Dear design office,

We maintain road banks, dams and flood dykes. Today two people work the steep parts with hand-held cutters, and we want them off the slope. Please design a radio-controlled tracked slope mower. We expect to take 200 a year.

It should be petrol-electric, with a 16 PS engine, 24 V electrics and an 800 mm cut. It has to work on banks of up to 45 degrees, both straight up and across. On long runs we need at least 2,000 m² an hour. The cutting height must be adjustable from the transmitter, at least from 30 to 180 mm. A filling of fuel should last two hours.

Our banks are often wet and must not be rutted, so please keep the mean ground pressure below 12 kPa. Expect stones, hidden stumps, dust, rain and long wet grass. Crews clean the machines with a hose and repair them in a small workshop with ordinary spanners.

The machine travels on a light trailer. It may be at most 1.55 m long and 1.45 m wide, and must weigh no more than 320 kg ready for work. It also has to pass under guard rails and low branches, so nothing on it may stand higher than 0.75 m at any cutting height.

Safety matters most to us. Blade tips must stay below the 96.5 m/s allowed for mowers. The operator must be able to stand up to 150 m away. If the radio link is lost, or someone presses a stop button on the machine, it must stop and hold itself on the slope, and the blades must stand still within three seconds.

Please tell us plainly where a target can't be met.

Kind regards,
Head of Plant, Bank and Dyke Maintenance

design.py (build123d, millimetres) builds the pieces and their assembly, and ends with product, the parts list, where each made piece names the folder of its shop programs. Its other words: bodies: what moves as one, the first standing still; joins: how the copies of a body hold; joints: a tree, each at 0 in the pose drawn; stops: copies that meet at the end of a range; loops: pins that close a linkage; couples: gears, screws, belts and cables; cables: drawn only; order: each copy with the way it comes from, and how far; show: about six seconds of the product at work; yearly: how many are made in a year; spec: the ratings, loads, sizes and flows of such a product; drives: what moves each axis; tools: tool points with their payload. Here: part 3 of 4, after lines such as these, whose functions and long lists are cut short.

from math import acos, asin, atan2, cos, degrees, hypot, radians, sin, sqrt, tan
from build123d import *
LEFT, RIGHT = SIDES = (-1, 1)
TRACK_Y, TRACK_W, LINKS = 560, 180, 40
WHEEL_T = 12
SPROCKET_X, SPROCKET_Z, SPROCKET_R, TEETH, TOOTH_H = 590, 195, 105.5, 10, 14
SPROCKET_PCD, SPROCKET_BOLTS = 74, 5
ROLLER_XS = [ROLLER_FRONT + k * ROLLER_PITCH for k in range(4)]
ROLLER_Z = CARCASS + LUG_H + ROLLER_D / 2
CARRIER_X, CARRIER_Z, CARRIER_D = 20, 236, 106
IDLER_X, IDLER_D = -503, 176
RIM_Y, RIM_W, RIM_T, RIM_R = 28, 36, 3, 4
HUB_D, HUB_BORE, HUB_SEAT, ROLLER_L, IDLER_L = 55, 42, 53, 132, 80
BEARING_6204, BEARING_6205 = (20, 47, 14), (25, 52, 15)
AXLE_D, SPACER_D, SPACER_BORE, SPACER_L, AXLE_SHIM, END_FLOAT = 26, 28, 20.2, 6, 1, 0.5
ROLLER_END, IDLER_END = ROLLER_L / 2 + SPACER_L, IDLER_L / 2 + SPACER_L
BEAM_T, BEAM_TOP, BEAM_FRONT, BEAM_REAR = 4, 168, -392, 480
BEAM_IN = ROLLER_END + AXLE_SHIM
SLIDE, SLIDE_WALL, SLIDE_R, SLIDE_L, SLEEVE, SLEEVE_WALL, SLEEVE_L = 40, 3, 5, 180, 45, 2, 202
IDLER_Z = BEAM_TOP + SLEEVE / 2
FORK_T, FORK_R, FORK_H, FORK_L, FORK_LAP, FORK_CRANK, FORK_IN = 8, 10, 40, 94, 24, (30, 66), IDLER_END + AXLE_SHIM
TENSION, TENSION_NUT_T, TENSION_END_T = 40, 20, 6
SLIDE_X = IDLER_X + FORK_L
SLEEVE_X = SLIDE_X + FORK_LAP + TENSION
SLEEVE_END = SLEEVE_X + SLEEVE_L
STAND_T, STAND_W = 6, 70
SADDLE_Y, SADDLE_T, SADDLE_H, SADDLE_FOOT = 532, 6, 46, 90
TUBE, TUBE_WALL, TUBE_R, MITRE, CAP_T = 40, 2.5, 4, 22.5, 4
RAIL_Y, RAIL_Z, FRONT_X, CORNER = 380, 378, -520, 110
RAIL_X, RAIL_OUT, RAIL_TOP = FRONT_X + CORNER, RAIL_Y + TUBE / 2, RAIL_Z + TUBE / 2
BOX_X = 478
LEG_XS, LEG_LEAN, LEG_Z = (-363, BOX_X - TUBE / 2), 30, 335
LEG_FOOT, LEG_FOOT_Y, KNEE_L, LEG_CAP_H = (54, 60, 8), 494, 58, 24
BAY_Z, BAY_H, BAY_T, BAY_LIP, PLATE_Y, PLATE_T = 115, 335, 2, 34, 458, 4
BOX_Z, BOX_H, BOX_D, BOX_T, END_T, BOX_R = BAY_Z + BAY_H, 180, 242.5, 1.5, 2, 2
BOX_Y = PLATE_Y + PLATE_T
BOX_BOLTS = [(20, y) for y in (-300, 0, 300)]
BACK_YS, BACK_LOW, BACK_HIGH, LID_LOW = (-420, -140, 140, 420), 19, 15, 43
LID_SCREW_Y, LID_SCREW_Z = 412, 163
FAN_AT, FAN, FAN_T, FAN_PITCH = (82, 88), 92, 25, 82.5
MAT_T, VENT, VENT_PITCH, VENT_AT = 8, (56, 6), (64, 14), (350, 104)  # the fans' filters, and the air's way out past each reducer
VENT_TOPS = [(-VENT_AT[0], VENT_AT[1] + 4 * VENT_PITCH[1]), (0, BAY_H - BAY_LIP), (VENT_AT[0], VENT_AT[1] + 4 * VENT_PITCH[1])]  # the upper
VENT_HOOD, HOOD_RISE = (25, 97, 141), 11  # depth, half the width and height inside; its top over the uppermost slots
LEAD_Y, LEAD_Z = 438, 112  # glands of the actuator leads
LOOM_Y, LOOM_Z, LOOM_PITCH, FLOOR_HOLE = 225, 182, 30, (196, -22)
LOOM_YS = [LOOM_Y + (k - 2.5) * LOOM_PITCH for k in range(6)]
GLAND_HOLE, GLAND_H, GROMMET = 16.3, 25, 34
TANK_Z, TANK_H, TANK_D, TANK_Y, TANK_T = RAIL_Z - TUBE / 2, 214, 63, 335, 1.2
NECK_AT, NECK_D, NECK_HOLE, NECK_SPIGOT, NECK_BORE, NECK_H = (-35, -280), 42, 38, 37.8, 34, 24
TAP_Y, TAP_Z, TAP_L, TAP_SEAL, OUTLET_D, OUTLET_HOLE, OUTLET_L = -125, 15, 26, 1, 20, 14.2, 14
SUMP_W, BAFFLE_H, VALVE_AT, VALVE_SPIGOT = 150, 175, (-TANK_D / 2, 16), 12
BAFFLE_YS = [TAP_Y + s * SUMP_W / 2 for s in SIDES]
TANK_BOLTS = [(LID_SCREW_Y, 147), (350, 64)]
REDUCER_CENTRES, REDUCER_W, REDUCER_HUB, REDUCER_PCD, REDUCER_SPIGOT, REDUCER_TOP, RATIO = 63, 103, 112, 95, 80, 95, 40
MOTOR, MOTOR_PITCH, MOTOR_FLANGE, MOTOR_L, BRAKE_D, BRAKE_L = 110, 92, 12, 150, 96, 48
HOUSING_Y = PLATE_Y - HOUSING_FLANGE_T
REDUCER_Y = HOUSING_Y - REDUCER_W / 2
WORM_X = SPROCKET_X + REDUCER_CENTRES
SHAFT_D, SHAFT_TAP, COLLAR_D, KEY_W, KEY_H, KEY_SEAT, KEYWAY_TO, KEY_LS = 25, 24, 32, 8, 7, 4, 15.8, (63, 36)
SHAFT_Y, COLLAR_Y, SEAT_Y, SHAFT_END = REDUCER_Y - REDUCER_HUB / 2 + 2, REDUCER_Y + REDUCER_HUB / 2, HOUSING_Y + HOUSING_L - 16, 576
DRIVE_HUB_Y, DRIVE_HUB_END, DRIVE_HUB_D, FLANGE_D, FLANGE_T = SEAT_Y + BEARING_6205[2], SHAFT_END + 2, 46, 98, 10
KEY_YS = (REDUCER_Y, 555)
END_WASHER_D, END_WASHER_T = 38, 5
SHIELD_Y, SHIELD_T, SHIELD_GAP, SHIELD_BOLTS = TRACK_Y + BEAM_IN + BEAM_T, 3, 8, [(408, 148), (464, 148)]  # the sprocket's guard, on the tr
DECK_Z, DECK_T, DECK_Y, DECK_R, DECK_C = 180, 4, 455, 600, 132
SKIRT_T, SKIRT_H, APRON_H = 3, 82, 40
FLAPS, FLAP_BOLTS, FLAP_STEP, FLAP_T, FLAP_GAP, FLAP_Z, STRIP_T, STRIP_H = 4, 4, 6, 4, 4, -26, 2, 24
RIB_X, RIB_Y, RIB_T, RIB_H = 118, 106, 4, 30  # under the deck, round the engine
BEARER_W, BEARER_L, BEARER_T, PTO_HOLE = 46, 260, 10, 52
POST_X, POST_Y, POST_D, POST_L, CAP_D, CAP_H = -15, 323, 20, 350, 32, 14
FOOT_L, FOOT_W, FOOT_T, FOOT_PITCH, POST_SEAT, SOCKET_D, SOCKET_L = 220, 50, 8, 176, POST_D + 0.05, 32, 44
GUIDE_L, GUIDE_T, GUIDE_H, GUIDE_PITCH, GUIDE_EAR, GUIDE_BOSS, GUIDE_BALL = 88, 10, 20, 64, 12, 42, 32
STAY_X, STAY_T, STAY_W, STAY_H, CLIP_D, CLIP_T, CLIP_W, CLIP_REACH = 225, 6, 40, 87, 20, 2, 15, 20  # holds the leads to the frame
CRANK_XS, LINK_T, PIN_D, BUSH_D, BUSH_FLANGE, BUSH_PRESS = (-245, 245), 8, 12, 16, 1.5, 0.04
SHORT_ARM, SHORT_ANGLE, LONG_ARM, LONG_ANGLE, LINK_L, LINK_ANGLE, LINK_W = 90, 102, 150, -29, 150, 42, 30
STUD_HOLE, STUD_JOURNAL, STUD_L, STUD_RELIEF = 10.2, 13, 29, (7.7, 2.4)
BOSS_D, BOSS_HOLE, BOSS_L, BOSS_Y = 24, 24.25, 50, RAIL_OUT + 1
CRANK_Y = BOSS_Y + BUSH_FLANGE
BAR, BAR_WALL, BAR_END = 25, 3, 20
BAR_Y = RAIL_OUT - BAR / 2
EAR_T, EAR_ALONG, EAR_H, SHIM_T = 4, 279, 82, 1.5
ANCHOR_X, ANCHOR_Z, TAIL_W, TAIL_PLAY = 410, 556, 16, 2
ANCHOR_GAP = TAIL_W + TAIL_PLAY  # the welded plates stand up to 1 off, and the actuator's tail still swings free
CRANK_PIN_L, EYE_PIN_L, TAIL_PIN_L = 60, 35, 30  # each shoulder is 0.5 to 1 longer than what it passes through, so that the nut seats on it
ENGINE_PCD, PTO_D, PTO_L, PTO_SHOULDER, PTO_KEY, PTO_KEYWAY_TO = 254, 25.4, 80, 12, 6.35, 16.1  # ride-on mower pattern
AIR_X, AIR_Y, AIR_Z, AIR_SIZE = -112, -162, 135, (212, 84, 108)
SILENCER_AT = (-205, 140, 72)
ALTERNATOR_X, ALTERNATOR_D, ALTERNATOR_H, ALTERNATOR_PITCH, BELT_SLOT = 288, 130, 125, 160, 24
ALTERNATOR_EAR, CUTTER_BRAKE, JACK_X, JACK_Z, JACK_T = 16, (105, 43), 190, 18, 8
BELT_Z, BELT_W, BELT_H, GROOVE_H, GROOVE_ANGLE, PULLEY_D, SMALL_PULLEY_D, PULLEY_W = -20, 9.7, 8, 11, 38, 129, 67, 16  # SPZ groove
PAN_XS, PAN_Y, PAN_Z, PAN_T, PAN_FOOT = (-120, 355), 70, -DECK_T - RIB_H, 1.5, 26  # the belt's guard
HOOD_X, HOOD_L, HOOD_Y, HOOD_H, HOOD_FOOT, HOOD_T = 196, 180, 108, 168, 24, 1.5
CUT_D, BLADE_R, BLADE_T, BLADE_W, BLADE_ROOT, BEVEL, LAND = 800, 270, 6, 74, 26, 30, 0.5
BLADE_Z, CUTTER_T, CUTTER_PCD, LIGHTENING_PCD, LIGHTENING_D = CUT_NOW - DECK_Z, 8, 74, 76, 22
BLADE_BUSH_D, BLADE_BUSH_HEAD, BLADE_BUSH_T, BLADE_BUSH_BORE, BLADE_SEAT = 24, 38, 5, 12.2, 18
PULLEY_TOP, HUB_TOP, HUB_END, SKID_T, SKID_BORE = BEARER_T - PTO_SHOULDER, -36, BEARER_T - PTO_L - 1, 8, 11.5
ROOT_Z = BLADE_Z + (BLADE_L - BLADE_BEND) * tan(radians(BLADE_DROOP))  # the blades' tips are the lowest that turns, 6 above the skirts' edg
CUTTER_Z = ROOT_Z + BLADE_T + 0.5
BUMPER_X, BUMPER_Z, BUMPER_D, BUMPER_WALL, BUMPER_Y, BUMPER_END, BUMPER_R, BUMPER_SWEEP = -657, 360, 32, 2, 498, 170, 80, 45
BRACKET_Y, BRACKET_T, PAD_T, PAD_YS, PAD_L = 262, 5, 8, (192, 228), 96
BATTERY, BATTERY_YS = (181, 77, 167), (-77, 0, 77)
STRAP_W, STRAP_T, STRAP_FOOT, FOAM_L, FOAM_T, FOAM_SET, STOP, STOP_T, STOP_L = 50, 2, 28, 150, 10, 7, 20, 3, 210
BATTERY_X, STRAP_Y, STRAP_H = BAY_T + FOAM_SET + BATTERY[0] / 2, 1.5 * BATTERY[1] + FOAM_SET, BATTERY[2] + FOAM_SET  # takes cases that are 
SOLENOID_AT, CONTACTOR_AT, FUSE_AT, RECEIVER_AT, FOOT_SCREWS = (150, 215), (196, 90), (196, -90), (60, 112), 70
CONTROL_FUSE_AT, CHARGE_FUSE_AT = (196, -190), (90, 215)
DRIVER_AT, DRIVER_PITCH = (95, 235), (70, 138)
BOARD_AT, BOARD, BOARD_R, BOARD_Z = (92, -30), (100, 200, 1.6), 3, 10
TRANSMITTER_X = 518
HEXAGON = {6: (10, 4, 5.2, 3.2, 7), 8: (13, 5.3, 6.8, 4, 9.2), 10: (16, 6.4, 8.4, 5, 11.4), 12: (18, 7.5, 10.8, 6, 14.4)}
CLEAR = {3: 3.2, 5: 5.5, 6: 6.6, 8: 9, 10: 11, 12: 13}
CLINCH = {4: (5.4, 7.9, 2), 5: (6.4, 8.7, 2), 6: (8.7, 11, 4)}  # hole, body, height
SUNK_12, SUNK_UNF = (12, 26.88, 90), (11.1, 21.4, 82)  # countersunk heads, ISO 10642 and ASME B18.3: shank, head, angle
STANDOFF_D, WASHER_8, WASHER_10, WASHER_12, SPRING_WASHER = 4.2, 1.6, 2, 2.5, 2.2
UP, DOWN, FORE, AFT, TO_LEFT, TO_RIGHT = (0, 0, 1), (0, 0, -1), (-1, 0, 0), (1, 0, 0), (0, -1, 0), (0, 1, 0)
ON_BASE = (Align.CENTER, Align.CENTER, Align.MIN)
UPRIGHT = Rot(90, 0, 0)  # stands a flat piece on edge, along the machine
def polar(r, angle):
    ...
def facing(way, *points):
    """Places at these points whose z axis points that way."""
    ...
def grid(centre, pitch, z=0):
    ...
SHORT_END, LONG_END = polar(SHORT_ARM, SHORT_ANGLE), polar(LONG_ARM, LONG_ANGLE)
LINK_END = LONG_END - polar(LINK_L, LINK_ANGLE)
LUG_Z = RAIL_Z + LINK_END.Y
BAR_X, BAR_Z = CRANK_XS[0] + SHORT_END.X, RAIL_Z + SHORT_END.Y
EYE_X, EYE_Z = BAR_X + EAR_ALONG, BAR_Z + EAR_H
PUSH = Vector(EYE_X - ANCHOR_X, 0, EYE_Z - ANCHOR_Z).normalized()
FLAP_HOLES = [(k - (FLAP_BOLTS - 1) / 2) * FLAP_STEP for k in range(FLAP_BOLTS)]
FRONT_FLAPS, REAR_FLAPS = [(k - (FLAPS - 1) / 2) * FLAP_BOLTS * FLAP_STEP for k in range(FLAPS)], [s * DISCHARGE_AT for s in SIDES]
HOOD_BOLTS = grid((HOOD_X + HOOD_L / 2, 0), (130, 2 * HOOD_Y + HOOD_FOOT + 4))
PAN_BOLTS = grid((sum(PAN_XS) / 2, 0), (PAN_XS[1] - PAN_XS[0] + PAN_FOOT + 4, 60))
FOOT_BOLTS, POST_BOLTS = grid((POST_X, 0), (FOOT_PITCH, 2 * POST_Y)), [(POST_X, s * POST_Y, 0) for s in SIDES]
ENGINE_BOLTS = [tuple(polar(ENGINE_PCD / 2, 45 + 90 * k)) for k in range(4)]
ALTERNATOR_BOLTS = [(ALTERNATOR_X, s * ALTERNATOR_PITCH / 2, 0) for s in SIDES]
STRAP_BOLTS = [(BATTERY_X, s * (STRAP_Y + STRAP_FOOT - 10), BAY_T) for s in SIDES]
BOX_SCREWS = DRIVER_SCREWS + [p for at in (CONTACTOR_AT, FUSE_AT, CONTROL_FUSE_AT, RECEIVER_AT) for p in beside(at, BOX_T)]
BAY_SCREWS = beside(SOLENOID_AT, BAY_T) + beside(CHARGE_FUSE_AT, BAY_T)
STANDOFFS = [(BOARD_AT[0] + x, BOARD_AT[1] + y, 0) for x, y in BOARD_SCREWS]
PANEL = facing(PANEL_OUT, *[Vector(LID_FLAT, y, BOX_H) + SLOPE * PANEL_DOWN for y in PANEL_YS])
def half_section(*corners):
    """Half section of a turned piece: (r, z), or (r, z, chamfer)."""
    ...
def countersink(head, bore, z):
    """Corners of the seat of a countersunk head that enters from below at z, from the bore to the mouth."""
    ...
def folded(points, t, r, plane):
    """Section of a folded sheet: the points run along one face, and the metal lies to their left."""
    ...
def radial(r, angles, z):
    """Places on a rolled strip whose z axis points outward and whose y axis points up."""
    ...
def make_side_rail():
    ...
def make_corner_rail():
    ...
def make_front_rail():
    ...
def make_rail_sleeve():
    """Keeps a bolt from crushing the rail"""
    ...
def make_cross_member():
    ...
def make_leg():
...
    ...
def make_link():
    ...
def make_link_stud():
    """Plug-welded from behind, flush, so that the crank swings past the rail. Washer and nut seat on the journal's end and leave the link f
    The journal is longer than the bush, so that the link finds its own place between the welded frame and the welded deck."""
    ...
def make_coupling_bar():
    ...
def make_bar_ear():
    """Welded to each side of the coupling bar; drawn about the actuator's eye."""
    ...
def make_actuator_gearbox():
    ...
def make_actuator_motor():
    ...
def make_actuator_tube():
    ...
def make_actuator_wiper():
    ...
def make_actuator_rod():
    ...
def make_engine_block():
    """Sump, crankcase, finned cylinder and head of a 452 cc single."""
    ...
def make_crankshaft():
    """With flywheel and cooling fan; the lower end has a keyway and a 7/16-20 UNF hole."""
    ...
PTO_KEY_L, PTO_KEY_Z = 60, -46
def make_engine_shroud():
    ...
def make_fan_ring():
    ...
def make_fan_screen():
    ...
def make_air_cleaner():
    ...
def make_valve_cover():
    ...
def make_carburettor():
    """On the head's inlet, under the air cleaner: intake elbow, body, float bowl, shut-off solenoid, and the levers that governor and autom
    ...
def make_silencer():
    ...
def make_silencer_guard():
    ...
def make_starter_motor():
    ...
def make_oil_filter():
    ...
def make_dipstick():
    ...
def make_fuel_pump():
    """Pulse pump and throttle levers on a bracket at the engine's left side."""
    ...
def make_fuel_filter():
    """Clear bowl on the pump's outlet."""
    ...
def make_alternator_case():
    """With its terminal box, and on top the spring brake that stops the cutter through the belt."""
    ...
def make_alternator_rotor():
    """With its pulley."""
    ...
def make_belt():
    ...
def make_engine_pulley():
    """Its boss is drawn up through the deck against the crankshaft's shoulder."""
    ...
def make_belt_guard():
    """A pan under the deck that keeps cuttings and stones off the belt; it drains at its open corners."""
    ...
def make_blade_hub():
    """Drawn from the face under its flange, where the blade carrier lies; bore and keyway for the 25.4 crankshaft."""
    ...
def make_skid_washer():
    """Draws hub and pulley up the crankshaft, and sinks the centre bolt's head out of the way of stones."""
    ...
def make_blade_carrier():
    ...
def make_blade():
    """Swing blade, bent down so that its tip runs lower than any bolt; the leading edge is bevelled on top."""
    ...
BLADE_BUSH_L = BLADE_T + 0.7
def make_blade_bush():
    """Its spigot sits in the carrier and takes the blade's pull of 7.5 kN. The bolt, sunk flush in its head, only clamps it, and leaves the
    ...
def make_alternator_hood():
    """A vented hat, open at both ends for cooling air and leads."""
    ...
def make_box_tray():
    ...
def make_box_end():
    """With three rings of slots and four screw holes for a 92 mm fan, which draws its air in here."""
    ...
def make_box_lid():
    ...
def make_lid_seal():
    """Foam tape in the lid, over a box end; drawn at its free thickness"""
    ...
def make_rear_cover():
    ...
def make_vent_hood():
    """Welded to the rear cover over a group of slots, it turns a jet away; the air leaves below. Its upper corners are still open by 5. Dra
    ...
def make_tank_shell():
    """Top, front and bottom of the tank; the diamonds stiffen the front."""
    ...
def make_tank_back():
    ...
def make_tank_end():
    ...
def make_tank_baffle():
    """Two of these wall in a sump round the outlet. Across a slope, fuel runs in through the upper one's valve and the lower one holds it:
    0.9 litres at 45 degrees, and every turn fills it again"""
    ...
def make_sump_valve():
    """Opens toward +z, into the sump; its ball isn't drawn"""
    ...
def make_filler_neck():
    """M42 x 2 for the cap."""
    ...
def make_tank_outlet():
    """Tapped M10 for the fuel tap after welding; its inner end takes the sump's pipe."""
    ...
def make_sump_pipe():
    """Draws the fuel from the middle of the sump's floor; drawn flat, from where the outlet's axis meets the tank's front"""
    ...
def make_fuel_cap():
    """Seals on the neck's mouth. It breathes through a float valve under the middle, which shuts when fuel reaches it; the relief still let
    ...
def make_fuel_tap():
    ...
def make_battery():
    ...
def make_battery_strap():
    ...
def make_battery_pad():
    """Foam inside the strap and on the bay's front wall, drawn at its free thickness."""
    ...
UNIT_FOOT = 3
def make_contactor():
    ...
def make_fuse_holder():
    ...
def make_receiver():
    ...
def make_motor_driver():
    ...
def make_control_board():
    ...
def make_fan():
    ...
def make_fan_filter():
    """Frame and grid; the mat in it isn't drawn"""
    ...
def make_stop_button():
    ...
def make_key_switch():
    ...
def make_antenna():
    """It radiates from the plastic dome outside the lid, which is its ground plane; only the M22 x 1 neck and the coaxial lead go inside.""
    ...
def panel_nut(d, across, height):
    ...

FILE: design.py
def make_gland():
    with BuildPart() as gland:
        add(revolved((0, -8), (8, -8), (8, 0), (7.6, 0), (7.6, 5.5), (10.6, 5.5), (10.6, GLAND_H, 3), (0, GLAND_H)))
        add(hexagon(19, 3.5))
        Hole(5)
    return gland.part


def make_grommet():
    r, bore, lip = GROMMET / 2, GROMMET / 2 - 2.5, GROMMET / 2 + 2.5
    return revolved((bore, -2), (lip, -2), (lip, 0), (r, 0), (r, BOX_T), (lip, BOX_T), (lip, BOX_T + 2), (bore, BOX_T + 2))


def make_cable_clip():
    """Rubber-lined P-clip, DIN 3016; its tab lies on z = 0, about the bolt."""
    with BuildPart() as clip:
        with BuildSketch(Plane.YZ):
            Polygon((-8, 0), (CLIP_REACH, 0), (CLIP_REACH, CLIP_T), (-8, CLIP_T), align=None)
            with Locations((CLIP_REACH, CLIP_D / 2 + CLIP_T)):
                Circle(CLIP_D / 2 + CLIP_T)
                Circle(CLIP_D / 2, mode=Mode.SUBTRACT)
        extrude(amount=CLIP_W / 2, both=True)
        Hole(CLEAR[6] / 2)
    return clip.part


def make_tube_plug():
    """Its ribs are squeezed into the tube's bore."""
    bore = BUMPER_D / 2 - BUMPER_WALL
    ribs = [corner for z in (-13, -9, -5) for corner in ((bore - 1.5, z), (bore + 0.4, z + 1), (bore + 0.4, z + 2), (bore - 1.5, z + 2))]
    return revolved((0, -14), (bore - 1.5, -14), *ribs, (bore - 1.5, 0), (BUMPER_D / 2, 0), (BUMPER_D / 2, 4, 2), (0, 4))


# ---------------------------------------------------------------- transmitter, standing on its base with its face toward -x

TRANSMITTER_D, GIMBAL_Y, GIMBAL_Z, GIMBAL_D, DISPLAY, DISPLAY_Z = 56, 46, 112, 56, (92, 38), 36


def make_transmitter_case():
    side = [(70, 0), (72, 62), (86, 78), (86, 150), (62, 170)]
    with BuildPart() as case:
        with BuildSketch(Plane.YZ) as outline:
            Polygon(*side, *[(-y, z) for y, z in side[::-1]], align=None)
            fillet(outline.vertices(), 14)
        extrude(amount=TRANSMITTER_D / 2, both=True)
        fillet(case.edges().group_by(Axis.X)[0] + case.edges().group_by(Axis.X)[-1], 8)
        extrude(folded([(46, 160), (42, 194), (-42, 194), (-46, 160)], 7, 8, Plane.YZ.offset(10)), 9, dir=AFT)  # handle
        with Locations(*[(-12, s * y, z) for s in SIDES for y, z in ((28, 168), (70, 158))]):  # knobs and switches
            Cylinder(5, 16, align=ON_BASE)
        with BuildSketch(Plane.YZ.offset(-TRANSMITTER_D / 2)):
            with Locations(*[(s * GIMBAL_Y, GIMBAL_Z) for s in SIDES]):
                Circle(GIMBAL_D / 2)
            with Locations((0, DISPLAY_Z)):
                RectangleRounded(*DISPLAY, 4)
            with Locations((0, GIMBAL_Z + 14)):
                RectangleRounded(24, 52, 5)
        extrude(amount=5, mode=Mode.SUBTRACT)
        with BuildSketch(Plane.YZ.offset(5 - TRANSMITTER_D / 2)):
            with Locations((0, GIMBAL_Z + 14)), GridLocations(1, 24, 1, 2):  # power button and strap eye
                Circle(6)
            with Locations((0, GIMBAL_Z - 37)), GridLocations(2 * GIMBAL_Y, 1, 2, 1):  # trims
                SlotOverall(22, 6)
            with Locations((0, DISPLAY_Z)), GridLocations(DISPLAY[0] + 18, 14, 2, 3):  # menu keys
                RectangleRounded(8, 9, 2)
        extrude(amount=-7)
        with BuildSketch(Plane.YZ):  # the joint of the two shells
            Rectangle(200, 158, align=(Align.CENTER, Align.MIN))
            offset(outline.sketch_local, -1, mode=Mode.SUBTRACT)
        extrude(amount=1, mode=Mode.SUBTRACT)
        Box(2 * TRANSMITTER_D, DISPLAY[0] - 8, 12, mode=Mode.SUBTRACT)  # between its feet
    return case.part


def make_transmitter_stick():
    return revolved((0, 0), (GIMBAL_D / 2, 0), (GIMBAL_D / 2, 4), (20, 4), (18, 2), (9, 2), (3, 8), (3, 18), (4.5, 18), (4.5, 28, 1), (0, 28))


def make_transmitter_display():
    with BuildPart() as glass:
        with BuildSketch():
            RectangleRounded(*DISPLAY, 4)
        extrude(amount=3)
    return glass.part


# ---------------------------------------------------------------- standard parts

def hexagon(across, height):
    with BuildPart() as prism:
        with BuildSketch():
            RegularPolygon(across / 2, 6, major_radius=False)
        extrude(amount=height)
    return prism.part


def hex_bolt(d, length, head=None):
    with BuildPart() as bolt:
        add(hexagon(*(head or HEXAGON[d][:2])))
        revolve(half_section((0, 0), (0, -length), (d / 2, -length, 0.6), (d / 2, 0)), Axis.Z)
    return bolt.part


def hex_nut(d, thin=False, lock=False):
    across, _, full, low, locking = HEXAGON[d]
    with BuildPart() as nut:
        add(hexagon(across, low if thin else full))
        if lock:
            with Locations((0, 0, full)):
                Cone(0.47 * across, 0.4 * across, locking - full, align=ON_BASE)
        Hole(d / 2)
    return nut.part


def round_screw(d, length, head_d, head_h, point=0.4):
    """Pan-head screw."""
    with BuildPart() as screw:
        revolve(half_section((0, -length), (d / 2 - min(point, 0.4 * d), -length), (d / 2, point - length), (d / 2, 0), (head_d / 2, 0), (head_d / 2, 0.25 * head_h),
                             (0.42 * head_d, 0.65 * head_h), (0.25 * head_d, head_h), (0, head_h)), Axis.Z)
        with Locations((0, 0, head_h / 2)):
            add(hexagon(0.6 * d, head_h), mode=Mode.SUBTRACT)
    return screw.part


def sunk_screw(head, length):
    """Its length counts from the head's face."""
    with BuildPart() as screw:
        d = head[0]
        revolve(half_section((0, -length), (d / 2, -length, 1.2), *[(r, -z) for r, z in countersink(head, d, 0)], (0, 0)), Axis.Z)
        with Locations((0, 0, -0.36 * d)):
            add(hexagon(0.6 * d, d), mode=Mode.SUBTRACT)
    return screw.part


def cup_square_bolt(length):
    """ISO 8678 M8; its square rides in a slot."""
    with BuildPart() as bolt:
        revolve(half_section((0, -length), (4, -length, 0.6), (4, 0), (9, 0), (9, 1), (7, 3), (4, 4.4), (0, 4.8)), Axis.Z)
        Box(8.2, 8.2, 3, align=(Align.CENTER, Align.CENTER, Align.MAX))
    return bolt.part


def flange_nut():
    """DIN 6923 M12."""
    with BuildPart() as nut:
        add([hexagon(18, 12), revolved((0, 0), (13, 0), (13, 1.8), (8, 3.6), (0, 3.6))])
        Hole(6)
    return nut.part


def dome_nut():
    """DIN 1587 M12."""
    with BuildPart() as nut:
        add(hexagon(18, 9.6))
        Cylinder(8.55, 15.45, align=ON_BASE)
        with Locations((0, 0, 15.45)):
            Sphere(8.55, arc_size1=0, align=ON_BASE)
        Cylinder(6, 14.4, align=ON_BASE, mode=Mode.SUBTRACT)
    return nut.part


def shoulder_screw(length):
    """ISO 7379, a 12 shoulder with an M10 end."""
    with BuildPart() as screw:
        r = PIN_D / 2 - 0.01
        revolve(half_section((0, -length - 16), (5, -length - 16, 0.8), (5, -length), (r, -length), (r, 0), (9, 0), (9, 9, 1), (0, 9)), Axis.Z)
        with Locations((0, 0, 4)):
            add(hexagon(6, 5), mode=Mode.SUBTRACT)
    return screw.part


def ring(bore, outside, height):
    return revolved((bore / 2, 0), (outside / 2, 0), (outside / 2, height), (bore / 2, height))


def bearing_rings(bore, outside, width):
    return ring(bore, bore + 8.6, width), ring(bore + 8.7, outside, width)


def clinch_nut(d):
    hole, body, height = CLINCH[d]
    return revolved((d / 2, -0.9), (hole / 2, -0.9), (hole / 2, 0), (body / 2, 0), (body / 2, height), (d / 2, height))


def make_pivot_bush():
    """Sintered bronze, 12 x 16 x 8 under a 22 x 1.5 flange."""
    bore, r = PIN_D / 2 + 0.02, (BUSH_D + BUSH_PRESS) / 2
    return revolved((bore, -LINK_T), (r, -LINK_T, 0.3), (r, 0), (11, 0), (11, BUSH_FLANGE), (bore, BUSH_FLANGE, 0.3))


# ---------------------------------------------------------------- where the pieces sit; lists run left side first

DECK, BAY, BOX, TANK, BUMPER = Pos(0, 0, DECK_Z), Pos(BOX_X, 0, BAY_Z), Pos(BOX_X, 0, BOX_Z), Pos(BOX_X, 0, TANK_Z), Pos(BUMPER_X, 0, BUMPER_Z)
APRON, TAIL = DECK * Pos(DECK_C, 0, 0) * Rot(0, 0, 180), DECK * Pos(-DECK_C, 0, 0)
ENGINE, CUTTER = DECK * Pos(0, 0, BEARER_T), DECK * Pos(0, 0, CUTTER_Z)
TRANSMITTER = Pos(TRANSMITTER_X, 0, BOX_Z + BOX_H)
FLIP = Rot(180, 0, 0)


def outboard(*points):
    """Places on the left side, then on the right, whose z axis points away from the machine's middle."""
    return [place for s in SIDES for place in facing((0, s, 0), *[(x, s * y, z) for x, y, z in points])]


def inboard(*points):
    return [place * FLIP for place in outboard(*points)]


def on_edge(*points):
    """Places for flat pieces that stand along the machine."""
    return [Pos(x, s * y, z) * UPRIGHT for s in SIDES for x, y, z in points]


def level(*points):
    return [Pos(x, s * y, z) for s in SIDES for x, y, z in points]


def in_rail_plane(left):
    """A rail's place on the left side, and the same turned over for the right."""
    return [Pos(0, 0, RAIL_Z) * turn * left for turn in (Pos(0, 0, 0), FLIP)]


def both_ends(axles, y):
    """Places y to each side of these wheels' middles, pointing away from them."""
    return [axle * turn * Pos(0, 0, y) for axle in axles for turn in (Pos(0, 0, 0), FLIP)]


def under(places):
    return [place * FLIP for place in places]


def at(origin, way, points):
    return [origin * place for place in facing(way, *points)]


ROLLERS = outboard(*[(x, TRACK_Y, ROLLER_Z) for x in ROLLER_XS])
CARRIERS, IDLERS = outboard((CARRIER_X, TRACK_Y, CARRIER_Z)), outboard((IDLER_X, TRACK_Y, IDLER_Z))
SPOOLS = ROLLERS + CARRIERS
BEARING_PLACES = both_ends(SPOOLS, ROLLER_L / 2 - BEARING_6204[2]) + both_ends(IDLERS, IDLER_L / 2 - BEARING_6204[2])
STAND_Y = TRACK_Y - ROLLER_END
TENSION_AXES = [facing(AFT, (0, s * TRACK_Y, IDLER_Z))[0] for s in SIDES]
TENSION_NUT_X = SLIDE_X + SLIDE_L - TENSION_NUT_T
LEGS = [Location(Plane((x, s * RAIL_OUT, LEG_Z), x_dir=(0, s * sin(radians(LEG_LEAN)), -cos(radians(LEG_LEAN))), z_dir=(-s, 0, 0))) for s in SIDES for x in LEG_XS]
KNEES = [Location(Plane((LEG_XS[0], s * RAIL_Y, RAIL_Z - TUBE / 2), x_dir=DOWN, z_dir=(-s, 0, 0))) for s in SIDES]
MOTORS = level((WORM_X, REDUCER_Y, SPROCKET_Z + REDUCER_TOP))


def on_drive_axis(y):
    return outboard((SPROCKET_X, y, SPROCKET_Z))


PIVOTS = [(x, RAIL_Z) for x in CRANK_XS]
BAR_PINS = [(x + SHORT_END.X, BAR_Z) for x in CRANK_XS]
LINK_PINS = [(x + LONG_END.X, RAIL_Z + LONG_END.Y) for x in CRANK_XS]
LUG_PINS = [(x + LINK_END.X, LUG_Z) for x in CRANK_XS]
LINK_Y = CRANK_Y + LINK_T + BUSH_FLANGE
ACTUATORS = [Location(Plane((ANCHOR_X, s * BAR_Y, ANCHOR_Z), x_dir=PUSH, z_dir=PUSH.cross(Vector(0, -s, 0)))) for s in SIDES]


def across(pins, y):
    return [(x, y, z) for x, z in pins]


STUDS = outboard(*across(LINK_PINS + LUG_PINS, CRANK_Y + LINK_T))
EYE_PINS, TAIL_PINS = outboard((EYE_X, BAR_Y + BAR / 2 + EAR_T + SHIM_T, EYE_Z)), outboard((ANCHOR_X, BAR_Y + ANCHOR_GAP / 2 + EAR_T + SHIM_T, ANCHOR_Z))
STAY = DECK * Pos(STAY_X, LOOM_Y, STAY_H)
CLIPS = [STAY * Rot(0, 0, a) * UPRIGHT * Pos(0, 0, STAY_T / 2) for a in (0, 180)]
FLAP_PLACES = [end * Location((0, 0, FLAP_Z), angle) for end, angles in ((APRON, FRONT_FLAPS), (TAIL, REAR_FLAPS)) for angle in angles]
FLAP_BOLT_PLACES = [flap * place for flap in FLAP_PLACES for place in radial(DECK_R + FLAP_T + STRIP_T, FLAP_HOLES, 0)]
GUIDES = [Pos(POST_X, s * POST_Y, RAIL_Z) * Rot(0, 0, 90 - 90 * s) for s in SIDES]
JACK = at(DECK, AFT, [(JACK_X, 0, JACK_Z)])[0]
LID_FRONT = [(0, s * LID_SCREW_Y, LID_SCREW_Z) for s in SIDES]
BACK_SCREWS = [(BOX_D, y, z) for z in (BACK_LOW - BAY_H, BACK_HIGH, LID_LOW) for y in BACK_YS]
TANK_SCREWS = [(0, s * y, z) for y, z in TANK_BOLTS for s in SIDES]
TANK_WALLS = [BOX_T, BOX_T, BAY_T, BAY_T]
SHAFT_ENDS = on_drive_axis(DRIVE_HUB_END) + under(on_drive_axis(SHAFT_Y - 2))
BUMPER_BOLTS = facing(AFT, *[(FRONT_X + TUBE / 2, s * y, RAIL_Z) for s in SIDES for y in PAD_YS])
GUIDE_BOLTS = outboard(*[(POST_X + s * GUIDE_PITCH / 2, RAIL_OUT, RAIL_Z) for s in SIDES])
GUIDE_NUTS = [p * FLIP * Pos(0, 0, TUBE + GUIDE_T + GUIDE_EAR) for p in GUIDE_BOLTS]
TENSION_TAILS = [p * Pos(0, 0, SLEEVE_END + TENSION_END_T) for p in TENSION_AXES]
GLANDS = at(BOX, FORE, [(0, s * LEAD_Y, LEAD_Z) for s in SIDES])
LOOM_GLANDS = at(BAY, FORE, [(0, y, LOOM_Z) for y in LOOM_YS])
UNIT_SCREWS, UNIT_FLOORS = at(BOX, UP, BOX_SCREWS) + at(BAY, UP, BAY_SCREWS), [BOX_T] * len(BOX_SCREWS) + [BAY_T] * len(BAY_SCREWS)
BATTERY_PADS = [Pos(BATTERY_X, 0, BAY_T + STRAP_H), *outboard((BATTERY_X, STRAP_Y, BAY_T + BATTERY[2] / 2)), Pos(BAY_T, 0, STOP + STRAP_W / 4) * Rot(0, -90, 0)]
OUTLET = at(TANK, FORE, [(-TANK_D, TAP_Y, TAP_Z)])[0]
BAFFLES = [TANK * Pos(0, y, 0) * UPRIGHT for y in BAFFLE_YS]
FAN_X, FAN_Y, FAN_Z = BOX_X + FAN_AT[0], BOX_Y - END_T - MAT_T, BOX_Z + FAN_AT[1]
BLADES = [CUTTER * Rot(0, 0, a) * Pos(BLADE_R, 0, 0) for a in (0, 180)]

if __name__ == "__main__":
    side_rail, corner_rail, leg, leg_cap, pivot_boss, anchor_plate = make_side_rail(), make_corner_rail(), make_leg(), make_leg_cap(), make_pivot_boss(), make_anchor_plate()
    track_beam, carrier_stand, tension_sleeve, tension_end, drive_plate = make_track_beam(), make_carrier_stand(), make_tension_sleeve(), make_tension_end(), make_drive_plate()
    axle_saddle, rail_sleeve, bumper_bracket, bumper_pad, tube_plug = make_axle_saddle(), make_rail_sleeve(), make_bumper_bracket(), make_bumper_pad(), make_tube_plug()
    roller_hub, roller_rim, carrier_rim, roller_axle, axle_spacer = make_roller_hub(), make_roller_rim(), make_carrier_rim(), make_roller_axle(), make_axle_spacer()
    idler_hub, idler_disc, idler_axle, float_spacer, fork_cheek = make_idler_hub(), make_idler_disc(), make_idler_axle(), make_float_spacer(), make_fork_cheek()
    tension_slide, tension_nut, tension_screw, track = make_tension_slide(), make_tension_nut(), make_tension_screw(), make_track()

    sprocket, sprocket_hub, drive_shaft, axle_housing, end_washer = make_sprocket(), make_sprocket_hub(), make_drive_shaft(), make_axle_housing(), make_end_washer()
    reducer_case, worm_wheel, worm, motor_case, motor_rotor = make_reducer_case(), make_worm_wheel(), make_worm(), make_motor_case(), make_motor_rotor()
    reducer_key, sprocket_key = (parallel_key(length, KEY_W, KEY_H) for length in KEY_LS)
    sprocket_guard, vent_hood = make_sprocket_guard(), make_vent_hood()
    side_skirt, flap, deck_lug, post_foot, guide_post, post_cap, guide_block = make_side_skirt(), make_flap(), make_deck_lug(), make_post_foot(), make_guide_post(), make_post_cap(), make_guide_block()
    crank, link, link_stud, coupling_bar, bar_ear, pivot_bush = make_crank(), make_link(), make_link_stud(), make_coupling_bar(), make_bar_ear(), make_pivot_bush()
    post_socket, guide_housing, guide_bush, shim, axle_shim = make_post_socket(), make_guide_housing(), make_guide_bush(), ring(PIN_D + 0.1, 18, SHIM_T), ring(CLEAR[12], SPACER_D, AXLE_SHIM)
    leg_knee, leg_foot, long_rib, cross_rib, engine_bearer, rear_strip = make_leg_knee(), make_leg_foot(), make_long_rib(), make_cross_rib(), make_engine_bearer(), make_rear_strip()
    tank_baffle, sump_valve, lid_seal, fan_filter, battery_pad = make_tank_baffle(), make_sump_valve(), make_lid_seal(), make_fan_filter(), make_battery_pad()
    actuator_gearbox, actuator_motor, actuator_tube, actuator_wiper, actuator_rod = make_actuator_gearbox(), make_actuator_motor(), make_actuator_tube(), make_actuator_wiper(), make_actuator_rod()
    blade, blade_bush, box_end, tank_end, battery, motor_driver, fan = make_blade(), make_blade_bush(), make_box_end(), make_tank_end(), make_battery(), make_motor_driver(), make_fan()
    nut22, stick, standoff = panel_nut(22, 26, 4), make_transmitter_stick(), ring(3, STANDOFF_D, BOARD_Z)
    gland, gland_nut, cable_clip, fuse_holder = make_gland(), panel_nut(16, 22, 5), make_cable_clip(), make_fuse_holder()
    wheel_inner, wheel_outer = bearing_rings(*BEARING_6204)
    drive_inner, drive_outer = bearing_rings(*BEARING_6205)
    m6x12, m6x20, m8x22, m8x25, m8x50, m8x60, m8x80 = (hex_bolt(*size) for size in ((6, 12), (6, 20), (8, 22), (8, 25), (8, 50), (8, 60), (8, 80)))
    m10x20, m10x25, m10x35, m12x25 = (hex_bolt(*size) for size in ((10, 20), (10, 25), (10, 35), (12, 25)))
    lock6, lock8, lock10 = (hex_nut(d, lock=True) for d in (6, 8, 10))
    nut8, thin10, nut12, thin12, flange12, dome12 = hex_nut(8), hex_nut(10, thin=True), hex_nut(12), hex_nut(12, thin=True), flange_nut(), dome_nut()
    stud12, sunk12, cup8 = revolved((0, -50), (6, -50, 0.6), (6, 0, 0.6), (0, 0)), sunk_screw(SUNK_12, 35), cup_square_bolt(35)
    washer8, washer10, washer12, spring10 = ring(8.4, 16, WASHER_8), ring(10.5, 20, WASHER_10), ring(13, 24, WASHER_12), ring(10.2, 18.1, SPRING_WASHER)
    clinch4, clinch5, clinch6 = (clinch_nut(d) for d in CLINCH)
    m5x10, pan3, pan4, fan_screw = hex_bolt(5, 10, (8, 3.5)), round_screw(3, 6, 5.6, 2.4), round_screw(4, 8, 8, 3.1), round_screw(4.8, 22, 9.1, 3.9, 3.8)
    crank_pin, pin30, tail_pin, eye_pin = (shoulder_screw(length) for length in (CRANK_PIN_L, 30, TAIL_PIN_L, EYE_PIN_L))

    assembly = Compound(children=[
        BAY * make_bay_tray(),  # Bay tray-1
        *[p * drive_plate for p in on_edge((BOX_X, PLATE_Y + PLATE_T / 2, BAY_Z))],  # Drive plate
        Pos(LEG_XS[1], -RAIL_OUT, RAIL_Z - TUBE) * Rot(0, 0, 90) * make_cross_member(),  # Cross member-1
        *[p * side_rail for p in in_rail_plane(Pos(RAIL_X, -RAIL_Y, 0))],  # Side rail
        *[p * corner_rail for p in in_rail_plane(Pos(FRONT_X, CORNER - RAIL_Y, 0) * Rot(0, 0, -45))],  # Corner rail
        Pos(FRONT_X, RAIL_Y - CORNER, RAIL_Z) * Rot(0, 0, -90) * make_front_rail(),  # Front rail-1
        *[p * rail_sleeve for p in GUIDE_BOLTS + BUMPER_BOLTS],  # Rail sleeve
        *[p * leg for p in LEGS],  # Leg
        *[p * leg_knee for p in KNEES],  # Leg knee
        *[p * leg_foot for p in level(*[(x, LEG_FOOT_Y, BEAM_TOP) for x in LEG_XS])],  # Leg foot
        *[p * leg_cap for p in on_edge((LEG_XS[1], RAIL_OUT - CAP_T / 2, RAIL_Z - 1.5 * TUBE - LEG_CAP_H / 2))],  # Leg cap
        *[p * pivot_boss for p in outboard(*across(PIVOTS, BOSS_Y))],  # Pivot boss
        *[p * anchor_plate for p in on_edge(*[(ANCHOR_X, BAR_Y + s * (ANCHOR_GAP + EAR_T) / 2, ANCHOR_Z) for s in SIDES])],  # Anchor plate
        *[p * track_beam for p in level((0, TRACK_Y, BEAM_TOP))],  # Track beam
        *[Pos(CARRIER_X, s * STAND_Y, BEAM_TOP) * Rot(0, 0, 90 - 90 * s) * carrier_stand for s in SIDES],  # Carrier stand
        *[p * axle_saddle for p in on_edge((SPROCKET_X, SADDLE_Y, SPROCKET_Z))],  # Axle saddle
        *[p * tension_sleeve for p in level((SLEEVE_X, TRACK_Y, IDLER_Z))],  # Tension sleeve
        *[p * Pos(0, 0, SLEEVE_END) * tension_end for p in TENSION_AXES],  # Tension end
        BAY * Pos(BATTERY_X + BATTERY[0] / 2, 0, BAY_T) * make_battery_stop(),  # Battery stop-1

        BUMPER * make_bumper_tube(),  # Bumper tube-1
        BUMPER * make_guard_plate(),  # Guard plate-1
        *[p * bumper_bracket for p in on_edge((BUMPER_X, BRACKET_Y, BUMPER_Z))],  # Bumper bracket
        *[Location(Plane((PAD_X + PAD_T / 2, s * PAD_YS[1], RAIL_Z), x_dir=(0, s, 0), z_dir=AFT)) * bumper_pad for s in SIDES],  # Bumper pad
        *[BUMPER * Location(Plane(tip, z_dir=polar(1, s * (90 - BUMPER_SWEEP)))) * tube_plug for s, tip in zip(SIDES, BUMPER_TIPS)],  # Tube plug
        *[p * m8x50 for p in BUMPER_BOLTS],  # Bumper bolt

        *[p * roller_hub for p in SPOOLS],  # Roller hub
        *[p * roller_rim for p in both_ends(ROLLERS, RIM_Y)],  # Roller rim
        *[p * carrier_rim for p in both_ends(CARRIERS, RIM_Y)],  # Carrier rim
        *[p * roller_axle for p in SPOOLS],  # Roller axle
        *[p * idler_hub for p in IDLERS],  # Idler hub
        *[p * idler_disc for p in IDLERS],  # Idler disc
        *[p * idler_axle for p in IDLERS],  # Idler axle
        *[p * wheel_inner for p in BEARING_PLACES],  # Wheel bearing inner
        *[p * wheel_outer for p in BEARING_PLACES],  # Wheel bearing outer
        *[p * Pos(0, 0, BEARING_6204[2]) * axle_spacer for p in BEARING_PLACES[1::2]],  # Axle spacer
        *[p * Pos(0, 0, BEARING_6204[2]) * float_spacer for p in BEARING_PLACES[0::2]],  # Float spacer
        *[p * axle_shim for p in both_ends(ROLLERS, ROLLER_END) + both_ends(IDLERS, IDLER_END)],  # Axle shim
        *[p * m12x25 for p in both_ends(ROLLERS, BEAM_IN + BEAM_T)],  # Roller bolt
        *[p * m12x25 for p in outboard((CARRIER_X, TRACK_Y + ROLLER_END + WASHER_12, CARRIER_Z)) + inboard((CARRIER_X, STAND_Y - STAND_T, CARRIER_Z))],  # Carrier bolt
        *[p * Pos(0, 0, ROLLER_END) * washer12 for p in CARRIERS],  # Carrier washer
        *[p * m12x25 for p in both_ends(IDLERS, FORK_IN + FORK_T)],  # Idler bolt
        *[p * fork_cheek for p in both_ends(level((IDLER_X, TRACK_Y, IDLER_Z)), 0)],  # Fork cheek
        *[p * tension_slide for p in level((SLIDE_X, TRACK_Y, IDLER_Z))],  # Tension slide
        *[p * Pos(0, 0, TENSION_NUT_X) * tension_nut for p in TENSION_AXES],  # Tension nut
        *[p * Pos(0, 0, SLEEVE_END) * tension_screw for p in TENSION_AXES],  # Tension screw
        *[p * washer12 for p in TENSION_TAILS],  # Tension washer
        *[p * Pos(0, 0, WASHER_12) * thin12 for p in TENSION_TAILS],  # Thin tension nut
        *[p * Pos(0, 0, WASHER_12 + HEXAGON[12][3]) * nut12 for p in TENSION_TAILS],  # Jam nut
        *[p * track for p in on_edge((0, TRACK_Y, 0))],  # Track

        *[p * axle_housing for p in on_drive_axis(HOUSING_Y)],  # Axle housing
        *[p * reducer_case for p in level((SPROCKET_X, REDUCER_Y, SPROCKET_Z))],  # Reducer case
        *[p * worm_wheel for p in on_drive_axis(REDUCER_Y)],  # Worm wheel
        *[p * worm for p in level((WORM_X, REDUCER_Y, SPROCKET_Z))],  # Worm
        *[p * motor_case for p in MOTORS],  # Motor case
        *[p * motor_rotor for p in MOTORS],  # Motor rotor
        *[p * Pos(*q) * m8x25 for p in MOTORS for q in grid((0, 0), (MOTOR_PITCH, MOTOR_PITCH), MOTOR_FLANGE)],  # Motor bolt
        *[p * Pos(*q) * m8x25 for p in on_drive_axis(PLATE_Y + PLATE_T) for q in REDUCER_BOLTS],  # Reducer bolt
        *[p * drive_shaft for p in on_drive_axis(SHAFT_Y)],  # Drive shaft
        *[p * Pos(SHAFT_D / 2 - KEY_SEAT, 0, 0) * reducer_key for p in on_drive_axis(KEY_YS[0])],  # Reducer key
        *[p * Pos(SHAFT_D / 2 - KEY_SEAT, 0, 0) * sprocket_key for p in on_drive_axis(KEY_YS[1])],  # Sprocket key
        *[p * drive_inner for p in on_drive_axis(SEAT_Y)],  # Drive bearing inner
        *[p * drive_outer for p in on_drive_axis(SEAT_Y)],  # Drive bearing outer
        *[p * sprocket_hub for p in on_drive_axis(DRIVE_HUB_Y)],  # Sprocket hub
        *[p * sprocket for p in on_drive_axis(TRACK_Y)],  # Sprocket
        *[p * q * m8x22 for p in on_drive_axis(TRACK_Y + WHEEL_T / 2) for q in PolarLocations(SPROCKET_PCD / 2, SPROCKET_BOLTS)],  # Sprocket bolt
        *[p * end_washer for p in SHAFT_ENDS],  # End washer
        *[p * Pos(0, 0, END_WASHER_T) * spring10 for p in SHAFT_ENDS],  # Lock washer
        *[p * Pos(0, 0, END_WASHER_T + SPRING_WASHER) * m10x25 for p in SHAFT_ENDS],  # Shaft bolt
        *[p * sprocket_guard for p in on_edge((SPROCKET_X, SHIELD_Y + SHIELD_T / 2, SPROCKET_Z))],  # Sprocket guard
        *[p * m6x12 for p in outboard(*[(x, SHIELD_Y + SHIELD_T, z) for x, z in SHIELD_BOLTS])],  # Sprocket guard bolt
        *[p * clinch6 for p in inboard(*[(x, SHIELD_Y - BEAM_T, z) for x, z in SHIELD_BOLTS])],  # Sprocket guard nut

        DECK * make_deck_plate(),  # Deck plate-1
        *[p * side_skirt for p in on_edge((0, DECK_Y - SKIRT_T / 2, DECK_Z - DECK_T))],  # Side skirt
        TAIL * Pos(0, 0, -DECK_T) * make_rear_skirt(),  # Rear skirt-1
        APRON * Pos(0, 0, -DECK_T) * make_front_skirt(),  # Front skirt-1
        *[p * long_rib for p in on_edge((0, RIB_Y, DECK_Z - DECK_T))],  # Long rib
        *[p * Rot(0, 0, 90) * UPRIGHT * cross_rib for p in level(*[(s * RIB_X, RIB_OUT + CROSS_RIB_L / 2, DECK_Z - DECK_T) for s in SIDES])],  # Cross rib
        *[DECK * Rot(0, 0, a) * engine_bearer for a in (180, 0)],  # Engine bearer
        JACK * make_jack_lug(),  # Jack lug-1
        *[p * deck_lug for p in on_edge(*across(LUG_PINS, CRANK_Y + LINK_T / 2))],  # Deck lug
        STAY * UPRIGHT * make_loom_stay(),  # Loom stay-1
        *[p * cable_clip for p in CLIPS],  # Cable clip
        CLIPS[0] * Pos(0, 0, CLIP_T) * m6x20,  # Clip bolt-1
        CLIPS[1] * Pos(0, 0, CLIP_T) * lock6,  # Clip nut-1
        *[p * flap for p in FLAP_PLACES],  # Flap
        APRON * Pos(0, 0, FLAP_Z) * make_clamp_strip(),  # Clamp strip-1
        *[p * rear_strip for p in FLAP_PLACES[FLAPS:]],  # Rear strip
        *[p * m6x20 for p in FLAP_BOLT_PLACES],  # Flap bolt
        *[p * Pos(0, 0, -STRIP_T - FLAP_T - SKIRT_T - 0.02) * FLIP * lock6 for p in FLAP_BOLT_PLACES],  # Flap nut
        *[p * post_foot for p in level((POST_X, POST_Y, DECK_Z))],  # Post foot
        *[p * post_socket for p in level((POST_X, POST_Y, DECK_Z))],  # Post socket
        *[p * m8x25 for p in at(DECK * Pos(0, 0, FOOT_T), UP, FOOT_BOLTS)],  # Foot bolt
        *[p * washer8 for p in at(DECK * Pos(0, 0, -DECK_T), DOWN, FOOT_BOLTS)],  # Foot washer
        *[p * lock8 for p in at(DECK * Pos(0, 0, -DECK_T - WASHER_8), DOWN, FOOT_BOLTS)],  # Foot nut
        *[p * guide_post for p in level((POST_X, POST_Y, DECK_Z))],  # Guide post
        *[p * washer12 for p in at(DECK * Pos(0, 0, -DECK_T), DOWN, POST_BOLTS)],  # Post washer
        *[p * m12x25 for p in at(DECK * Pos(0, 0, -DECK_T - WASHER_12), DOWN, POST_BOLTS)],  # Post bolt
        *[p * post_cap for p in level((POST_X, POST_Y, DECK_Z + POST_L))],  # Post cap
        *[p * stud12 for p in level((POST_X, POST_Y, DECK_Z + POST_L + CAP_H + 13))],  # Cap bolt
        *[p * dome12 for p in level((POST_X, POST_Y, DECK_Z + POST_L + CAP_H))],  # Cap nut
        *[p * guide_block for p in GUIDES],  # Guide block
        *[p * guide_housing for p in GUIDES],  # Guide housing
        *[p * guide_bush for p in GUIDES],  # Guide bush
        *[p * m8x80 for p in GUIDE_BOLTS],  # Guide bolt
        *[p * washer8 for p in GUIDE_NUTS],  # Guide washer
        *[p * Pos(0, 0, WASHER_8) * lock8 for p in GUIDE_NUTS],  # Guide nut

        *[p * crank for p in on_edge(*across(PIVOTS, CRANK_Y + LINK_T / 2))],  # Crank
        *[p * Rot(0, 0, 180 + LINK_ANGLE) * link for p in on_edge(*across(LINK_PINS, LINK_Y + LINK_T / 2))],  # Link
        *[p * coupling_bar for p in level((BAR_X - BAR_END, BAR_Y, BAR_Z))],  # Coupling bar
        *[p * bar_ear for p in on_edge(*[(EYE_X, BAR_Y + s * (BAR + EAR_T) / 2, EYE_Z) for s in SIDES])],  # Bar ear
        *[p * pivot_bush for p in inboard(*across(PIVOTS, CRANK_Y))],  # Crank bush
        *[p * pivot_bush for p in inboard(*across(LINK_PINS + LUG_PINS, LINK_Y))],  # Link bush
        *[p * pivot_bush for p in outboard(*across(BAR_PINS, BAR_Y + BAR / 2)) + inboard(*across(BAR_PINS, BAR_Y - BAR / 2))],  # Bar bush
        *[p * crank_pin for p in outboard(*across(PIVOTS, BOSS_Y - BOSS_L + CRANK_PIN_L))],  # Crank pin
        *[p * lock10 for p in inboard(*across(PIVOTS, BOSS_Y - BOSS_L))],  # Crank nut
        *[p * link_stud for p in STUDS],  # Link stud
        *[p * Pos(0, 0, STUD_JOURNAL) * washer10 for p in STUDS],  # Link washer
        *[p * Pos(0, 0, STUD_JOURNAL + WASHER_10) * lock10 for p in STUDS],  # Link nut
        *[p * pin30 for p in inboard(*across(BAR_PINS, CRANK_Y - 30))],  # Bar pin
        *[p * thin10 for p in outboard(*across(BAR_PINS, CRANK_Y + LINK_T))],  # Bar nut
        *[p * eye_pin for p in EYE_PINS],  # Eye pin
        *[p * FLIP * shim for p in EYE_PINS],  # Eye shim
        *[p * Pos(0, 0, -EYE_PIN_L) * FLIP * lock10 for p in EYE_PINS],  # Eye nut
        *[p * tail_pin for p in TAIL_PINS],  # Tail pin
        *[p * shim for p in both_ends(outboard((ANCHOR_X, BAR_Y, ANCHOR_Z)), ANCHOR_GAP / 2 + EAR_T)],  # Tail shim
        *[p * Pos(0, 0, -TAIL_PIN_L) * FLIP * lock10 for p in TAIL_PINS],  # Tail nut
        *[p * actuator_gearbox for p in ACTUATORS],  # Actuator gearbox
        *[p * actuator_motor for p in ACTUATORS],  # Actuator motor
        *[p * actuator_tube for p in ACTUATORS],  # Actuator tube
        *[p * actuator_wiper for p in ACTUATORS],  # Actuator wiper
        *[p * actuator_rod for p in ACTUATORS],  # Actuator rod

        ENGINE * make_engine_block(),  # Engine block-1
        ENGINE * make_crankshaft(),  # Crankshaft-1
        ENGINE * make_engine_shroud(),  # Engine shroud-1
        ENGINE * make_fan_ring(),  # Fan ring-1
        ENGINE * make_fan_screen(),  # Fan screen-1
        ENGINE * Pos(AIR_X, AIR_Y, AIR_Z) * make_air_cleaner(),  # Air cleaner-1
        ENGINE * make_valve_cover(),  # Valve cover-1
        ENGINE * make_carburettor(),  # Carburettor-1
        ENGINE * make_silencer(),  # Silencer-1
        ENGINE * Pos(*SILENCER_AT) * make_silencer_guard(),  # Silencer guard-1
        ENGINE * make_starter_motor(),  # Starter motor-1
        ENGINE * make_oil_filter(),  # Oil filter-1
        ENGINE * make_dipstick(),  # Dipstick-1
        ENGINE * make_fuel_pump(),  # Fuel pump-1
        ENGINE * make_fuel_filter(),  # Fuel filter-1
        *[p * m10x35 for p in at(DECK * Pos(0, 0, -DECK_T), DOWN, ENGINE_BOLTS)],  # Engine bolt
        DECK * Pos(ALTERNATOR_X, 0, 0) * make_alternator_case(),  # Alternator case-1
        DECK * Pos(ALTERNATOR_X, 0, 0) * make_alternator_rotor(),  # Alternator rotor-1
        *[p * cup8 for p in at(DECK * Pos(0, 0, -DECK_T), DOWN, ALTERNATOR_BOLTS)],  # Alternator bolt
        *[p * washer8 for p in at(DECK * Pos(0, 0, ALTERNATOR_EAR), UP, ALTERNATOR_BOLTS)],  # Alternator washer
        *[p * lock8 for p in at(DECK * Pos(0, 0, ALTERNATOR_EAR + WASHER_8), UP, ALTERNATOR_BOLTS)],  # Alternator nut
        JACK * Pos(0, 0, ALTERNATOR_X - ALTERNATOR_D / 2 - JACK_X - 60) * FLIP * m8x60,  # Jack screw-1
        *[p * nut8 for p in both_ends([JACK], JACK_T / 2)],  # Jack nut
        DECK * Pos(HOOD_X, 0, 0) * make_alternator_hood(),  # Alternator hood-1
        *[p * m6x12 for p in at(DECK * Pos(0, 0, HOOD_T), UP, HOOD_BOLTS)],  # Hood bolt
        *[p * clinch6 for p in at(DECK * Pos(0, 0, -DECK_T), DOWN, HOOD_BOLTS)],  # Hood nut
        ENGINE * Pos(PTO_D / 2 - PTO_KEY / 2, 0, PTO_KEY_Z) * parallel_key(PTO_KEY_L, PTO_KEY, PTO_KEY),  # Engine key-1
        DECK * make_engine_pulley(),  # Engine pulley-1
        DECK * Pos(0, 0, BELT_Z) * make_belt(),  # Belt-1
        DECK * make_belt_guard(),  # Belt guard-1
        *[p * m6x12 for p in at(DECK * Pos(0, 0, -DECK_T - PAN_T), DOWN, PAN_BOLTS)],  # Guard bolt
        *[p * clinch6 for p in at(DECK, UP, PAN_BOLTS)],  # Guard nut
        CUTTER * Pos(0, 0, CUTTER_T) * make_blade_hub(),  # Blade hub-1
        CUTTER * make_blade_carrier(),  # Blade carrier-1
        *[CUTTER * q * FLIP * m10x20 for q in PolarLocations(CUTTER_PCD / 2, 4, 45)],  # Cutter bolt
        DECK * Pos(0, 0, HUB_END) * make_skid_washer(),  # Skid washer-1
        DECK * Pos(0, 0, HUB_END - SKID_T) * FLIP * sunk_screw(SUNK_UNF, 32),  # Centre bolt-1
        *[p * Pos(0, 0, ROOT_Z - CUTTER_Z) * blade for p in BLADES],  # Blade
        *[p * Pos(0, 0, -BLADE_BUSH_L) * blade_bush for p in BLADES],  # Blade bush
        *[p * Pos(0, 0, -BLADE_BUSH_L - BLADE_BUSH_T) * FLIP * sunk12 for p in BLADES],  # Blade bolt
        *[p * Pos(0, 0, CUTTER_T) * flange12 for p in BLADES],  # Blade nut

        *[BAY * Pos(BATTERY_X, y, BAY_T) * battery for y in BATTERY_YS],  # Battery
        BAY * Pos(BATTERY_X, 0, BAY_T) * make_battery_strap(),  # Battery strap-1
        *[BAY * p * battery_pad for p in BATTERY_PADS],  # Battery pad
        *[p * m6x12 for p in at(BAY * Pos(0, 0, STRAP_T), UP, STRAP_BOLTS)],  # Strap bolt
        *[p * clinch6 for p in at(BAY * Pos(0, 0, -BAY_T), DOWN, STRAP_BOLTS) + at(BOX, DOWN, [(u, y, -BAY_T) for u, y in BOX_BOLTS])],  # Bay nut
        BAY * Pos(*SOLENOID_AT, BAY_T) * make_contactor(),  # Starter solenoid-1
        BAY * Pos(*CHARGE_FUSE_AT, BAY_T) * fuse_holder,  # Charge fuse-1
        BOX * make_box_tray(),  # Box tray-1
        *[p * box_end for p in on_edge((BOX_X, BOX_Y - END_T / 2, BOX_Z))],  # Box end
        *[p * m6x12 for p in at(BOX, UP, [(u, y, BOX_T) for u, y in BOX_BOLTS])],  # Box bolt
        BOX * make_box_lid(),  # Box lid-1
        *[p * lid_seal for p in level((BOX_X, BOX_Y - END_T / 2, BOX_Z))],  # Lid seal
        BAY * Location(Plane((BOX_D, 0, 0), x_dir=TO_RIGHT, z_dir=AFT)) * make_rear_cover(),  # Rear cover-1
        *[BAY * Pos(BOX_D + BOX_T, y, z + HOOD_RISE) * vent_hood for y, z in VENT_TOPS],  # Vent hood
        *[p * Pos(0, 0, BOX_T) * m5x10 for p in at(BOX, AFT, BACK_SCREWS) + at(BOX, FORE, LID_FRONT)],  # Cover screw
        *[p * Pos(0, 0, -(BAY_T if k < len(BACK_YS) else BOX_T)) * FLIP * clinch5 for k, p in enumerate(at(BOX, AFT, BACK_SCREWS) + at(BOX, FORE, LID_FRONT))],  # Cover nut

        *[p * fan_filter for p in outboard((FAN_X, FAN_Y + MAT_T, FAN_Z))],  # Fan filter
        *[p * fan for p in outboard((FAN_X, FAN_Y, FAN_Z))],  # Fan
        *[p * Pos(*q) * fan_screw for p in outboard((FAN_X, BOX_Y, FAN_Z)) for q in grid((0, 0), (FAN_PITCH, FAN_PITCH))],  # Fan screw
        *[p * gland for p in GLANDS + LOOM_GLANDS],  # Gland
        *[p * Pos(0, 0, -wall) * FLIP * gland_nut for places, wall in ((GLANDS, BOX_T), (LOOM_GLANDS, BAY_T)) for p in places],  # Gland nut
        BOX * Pos(*FLOOR_HOLE) * make_grommet(),  # Floor grommet-1
        *[BOX * Pos(DRIVER_AT[0], s * DRIVER_AT[1], BOX_T) * motor_driver for s in SIDES],  # Motor driver
        BOX * Pos(*CONTACTOR_AT, BOX_T) * make_contactor(),  # Contactor-1
        BOX * Pos(*FUSE_AT, BOX_T) * fuse_holder,  # Main fuse-1
        BOX * Pos(*CONTROL_FUSE_AT, BOX_T) * fuse_holder,  # Control fuse-1
        BOX * Pos(*RECEIVER_AT, BOX_T) * make_receiver(),  # Receiver-1
        *[p * Pos(0, 0, UNIT_FOOT) * pan4 for p in UNIT_SCREWS],  # Unit screw
        *[p * Pos(0, 0, -floor) * FLIP * clinch4 for p, floor in zip(UNIT_SCREWS, UNIT_FLOORS)],  # Unit nut
        *[p * standoff for p in at(BOX, UP, STANDOFFS)],  # Standoff
        BOX * Pos(*BOARD_AT, BOARD_Z) * make_control_board(),  # Control board-1
        *[p * Pos(0, 0, BOARD_Z + BOARD[2]) * pan3 for p in at(BOX, UP, STANDOFFS)],  # Board screw
        BOX * PANEL[0] * make_stop_button(),  # Stop button-1
        BOX * PANEL[1] * make_key_switch(),  # Key switch-1
        BOX * PANEL[2] * make_antenna(),  # Antenna-1
        *[BOX * p * Pos(0, 0, -BOX_T) * FLIP * nut22 for p in PANEL],  # Panel nut

        TANK * make_tank_shell(),  # Tank shell-1
        TANK * Location(Plane((0, 0, 0), x_dir=TO_RIGHT, z_dir=AFT)) * make_tank_back(),  # Tank back-1
        *[p * tank_end for p in on_edge((BOX_X, TANK_Y - 1.5 * TANK_T, TANK_Z))],  # Tank end
        *[p * tank_baffle for p in BAFFLES],  # Tank baffle
        *[p * Pos(*VALVE_AT) * turn * Pos(0, 0, TANK_T / 2) * sump_valve for p, turn in zip(BAFFLES, (FLIP, Pos(0, 0, 0)))],  # Sump valve
        TANK * Pos(*NECK_AT, TANK_H) * make_filler_neck(),  # Filler neck-1
        TANK * Pos(*NECK_AT, TANK_H + NECK_H) * make_fuel_cap(),  # Fuel cap-1
        OUTLET * make_tank_outlet(),  # Tank outlet-1
        TANK * Pos(-TANK_D, TAP_Y, TAP_Z) * UPRIGHT * make_sump_pipe(),  # Sump pipe-1
        OUTLET * Pos(0, 0, OUTLET_L) * ring(10.2, 16, TAP_SEAL),  # Tap seal-1
        OUTLET * Pos(0, 0, OUTLET_L + TAP_SEAL) * make_fuel_tap(),  # Fuel tap-1
        *[p * Pos(0, 0, TANK_T) * m6x12 for p in at(TANK, FORE, TANK_SCREWS)],  # Tank bolt
        *[p * Pos(0, 0, wall) * clinch6 for p, wall in zip(at(TANK, AFT, TANK_SCREWS), TANK_WALLS)],  # Tank nut

        TRANSMITTER * make_transmitter_case(),  # Transmitter-1
        *[p * stick for p in at(TRANSMITTER, FORE, [(5 - TRANSMITTER_D / 2, s * GIMBAL_Y, GIMBAL_Z) for s in SIDES])],  # Transmitter stick
        at(TRANSMITTER, FORE, [(5 - TRANSMITTER_D / 2, 0, DISPLAY_Z)])[0] * make_transmitter_display(),  # Transmitter display-1
    ])


# ---------------------------------------------------------------- the product

BLACK, ZINC, YELLOW_ZINC = "#17181a paint", "zinc steel", "#c9b06a steel"
S235, S355, DC01, C45, FREE, WEAR, ALU = "mild steel S235", "structural steel S355", "steel DC01", "steel C45", "free-cutting steel 11SMnPb30", "wear steel 450 HB", "aluminium 6061-T6"


def made(material, finish, *names):
    return {name: {"folder": name.lower().replace(" ", "_"), "material": material, "finish": finish} for name in names}


def standard(size, *names):
    return {name: {"bought": size} for name in names}


def unit(bought, **parts):
    """The parts of one bought unit: name = (material, finish, grams), and its threads if it has any."""
    return {name.replace("_", " "): {"bought": bought, "material": p[0], "finish": p[1], "grams": p[2], **({"threads": p[3]} if len(p) > 3 else {})} for name, p in parts.items()}
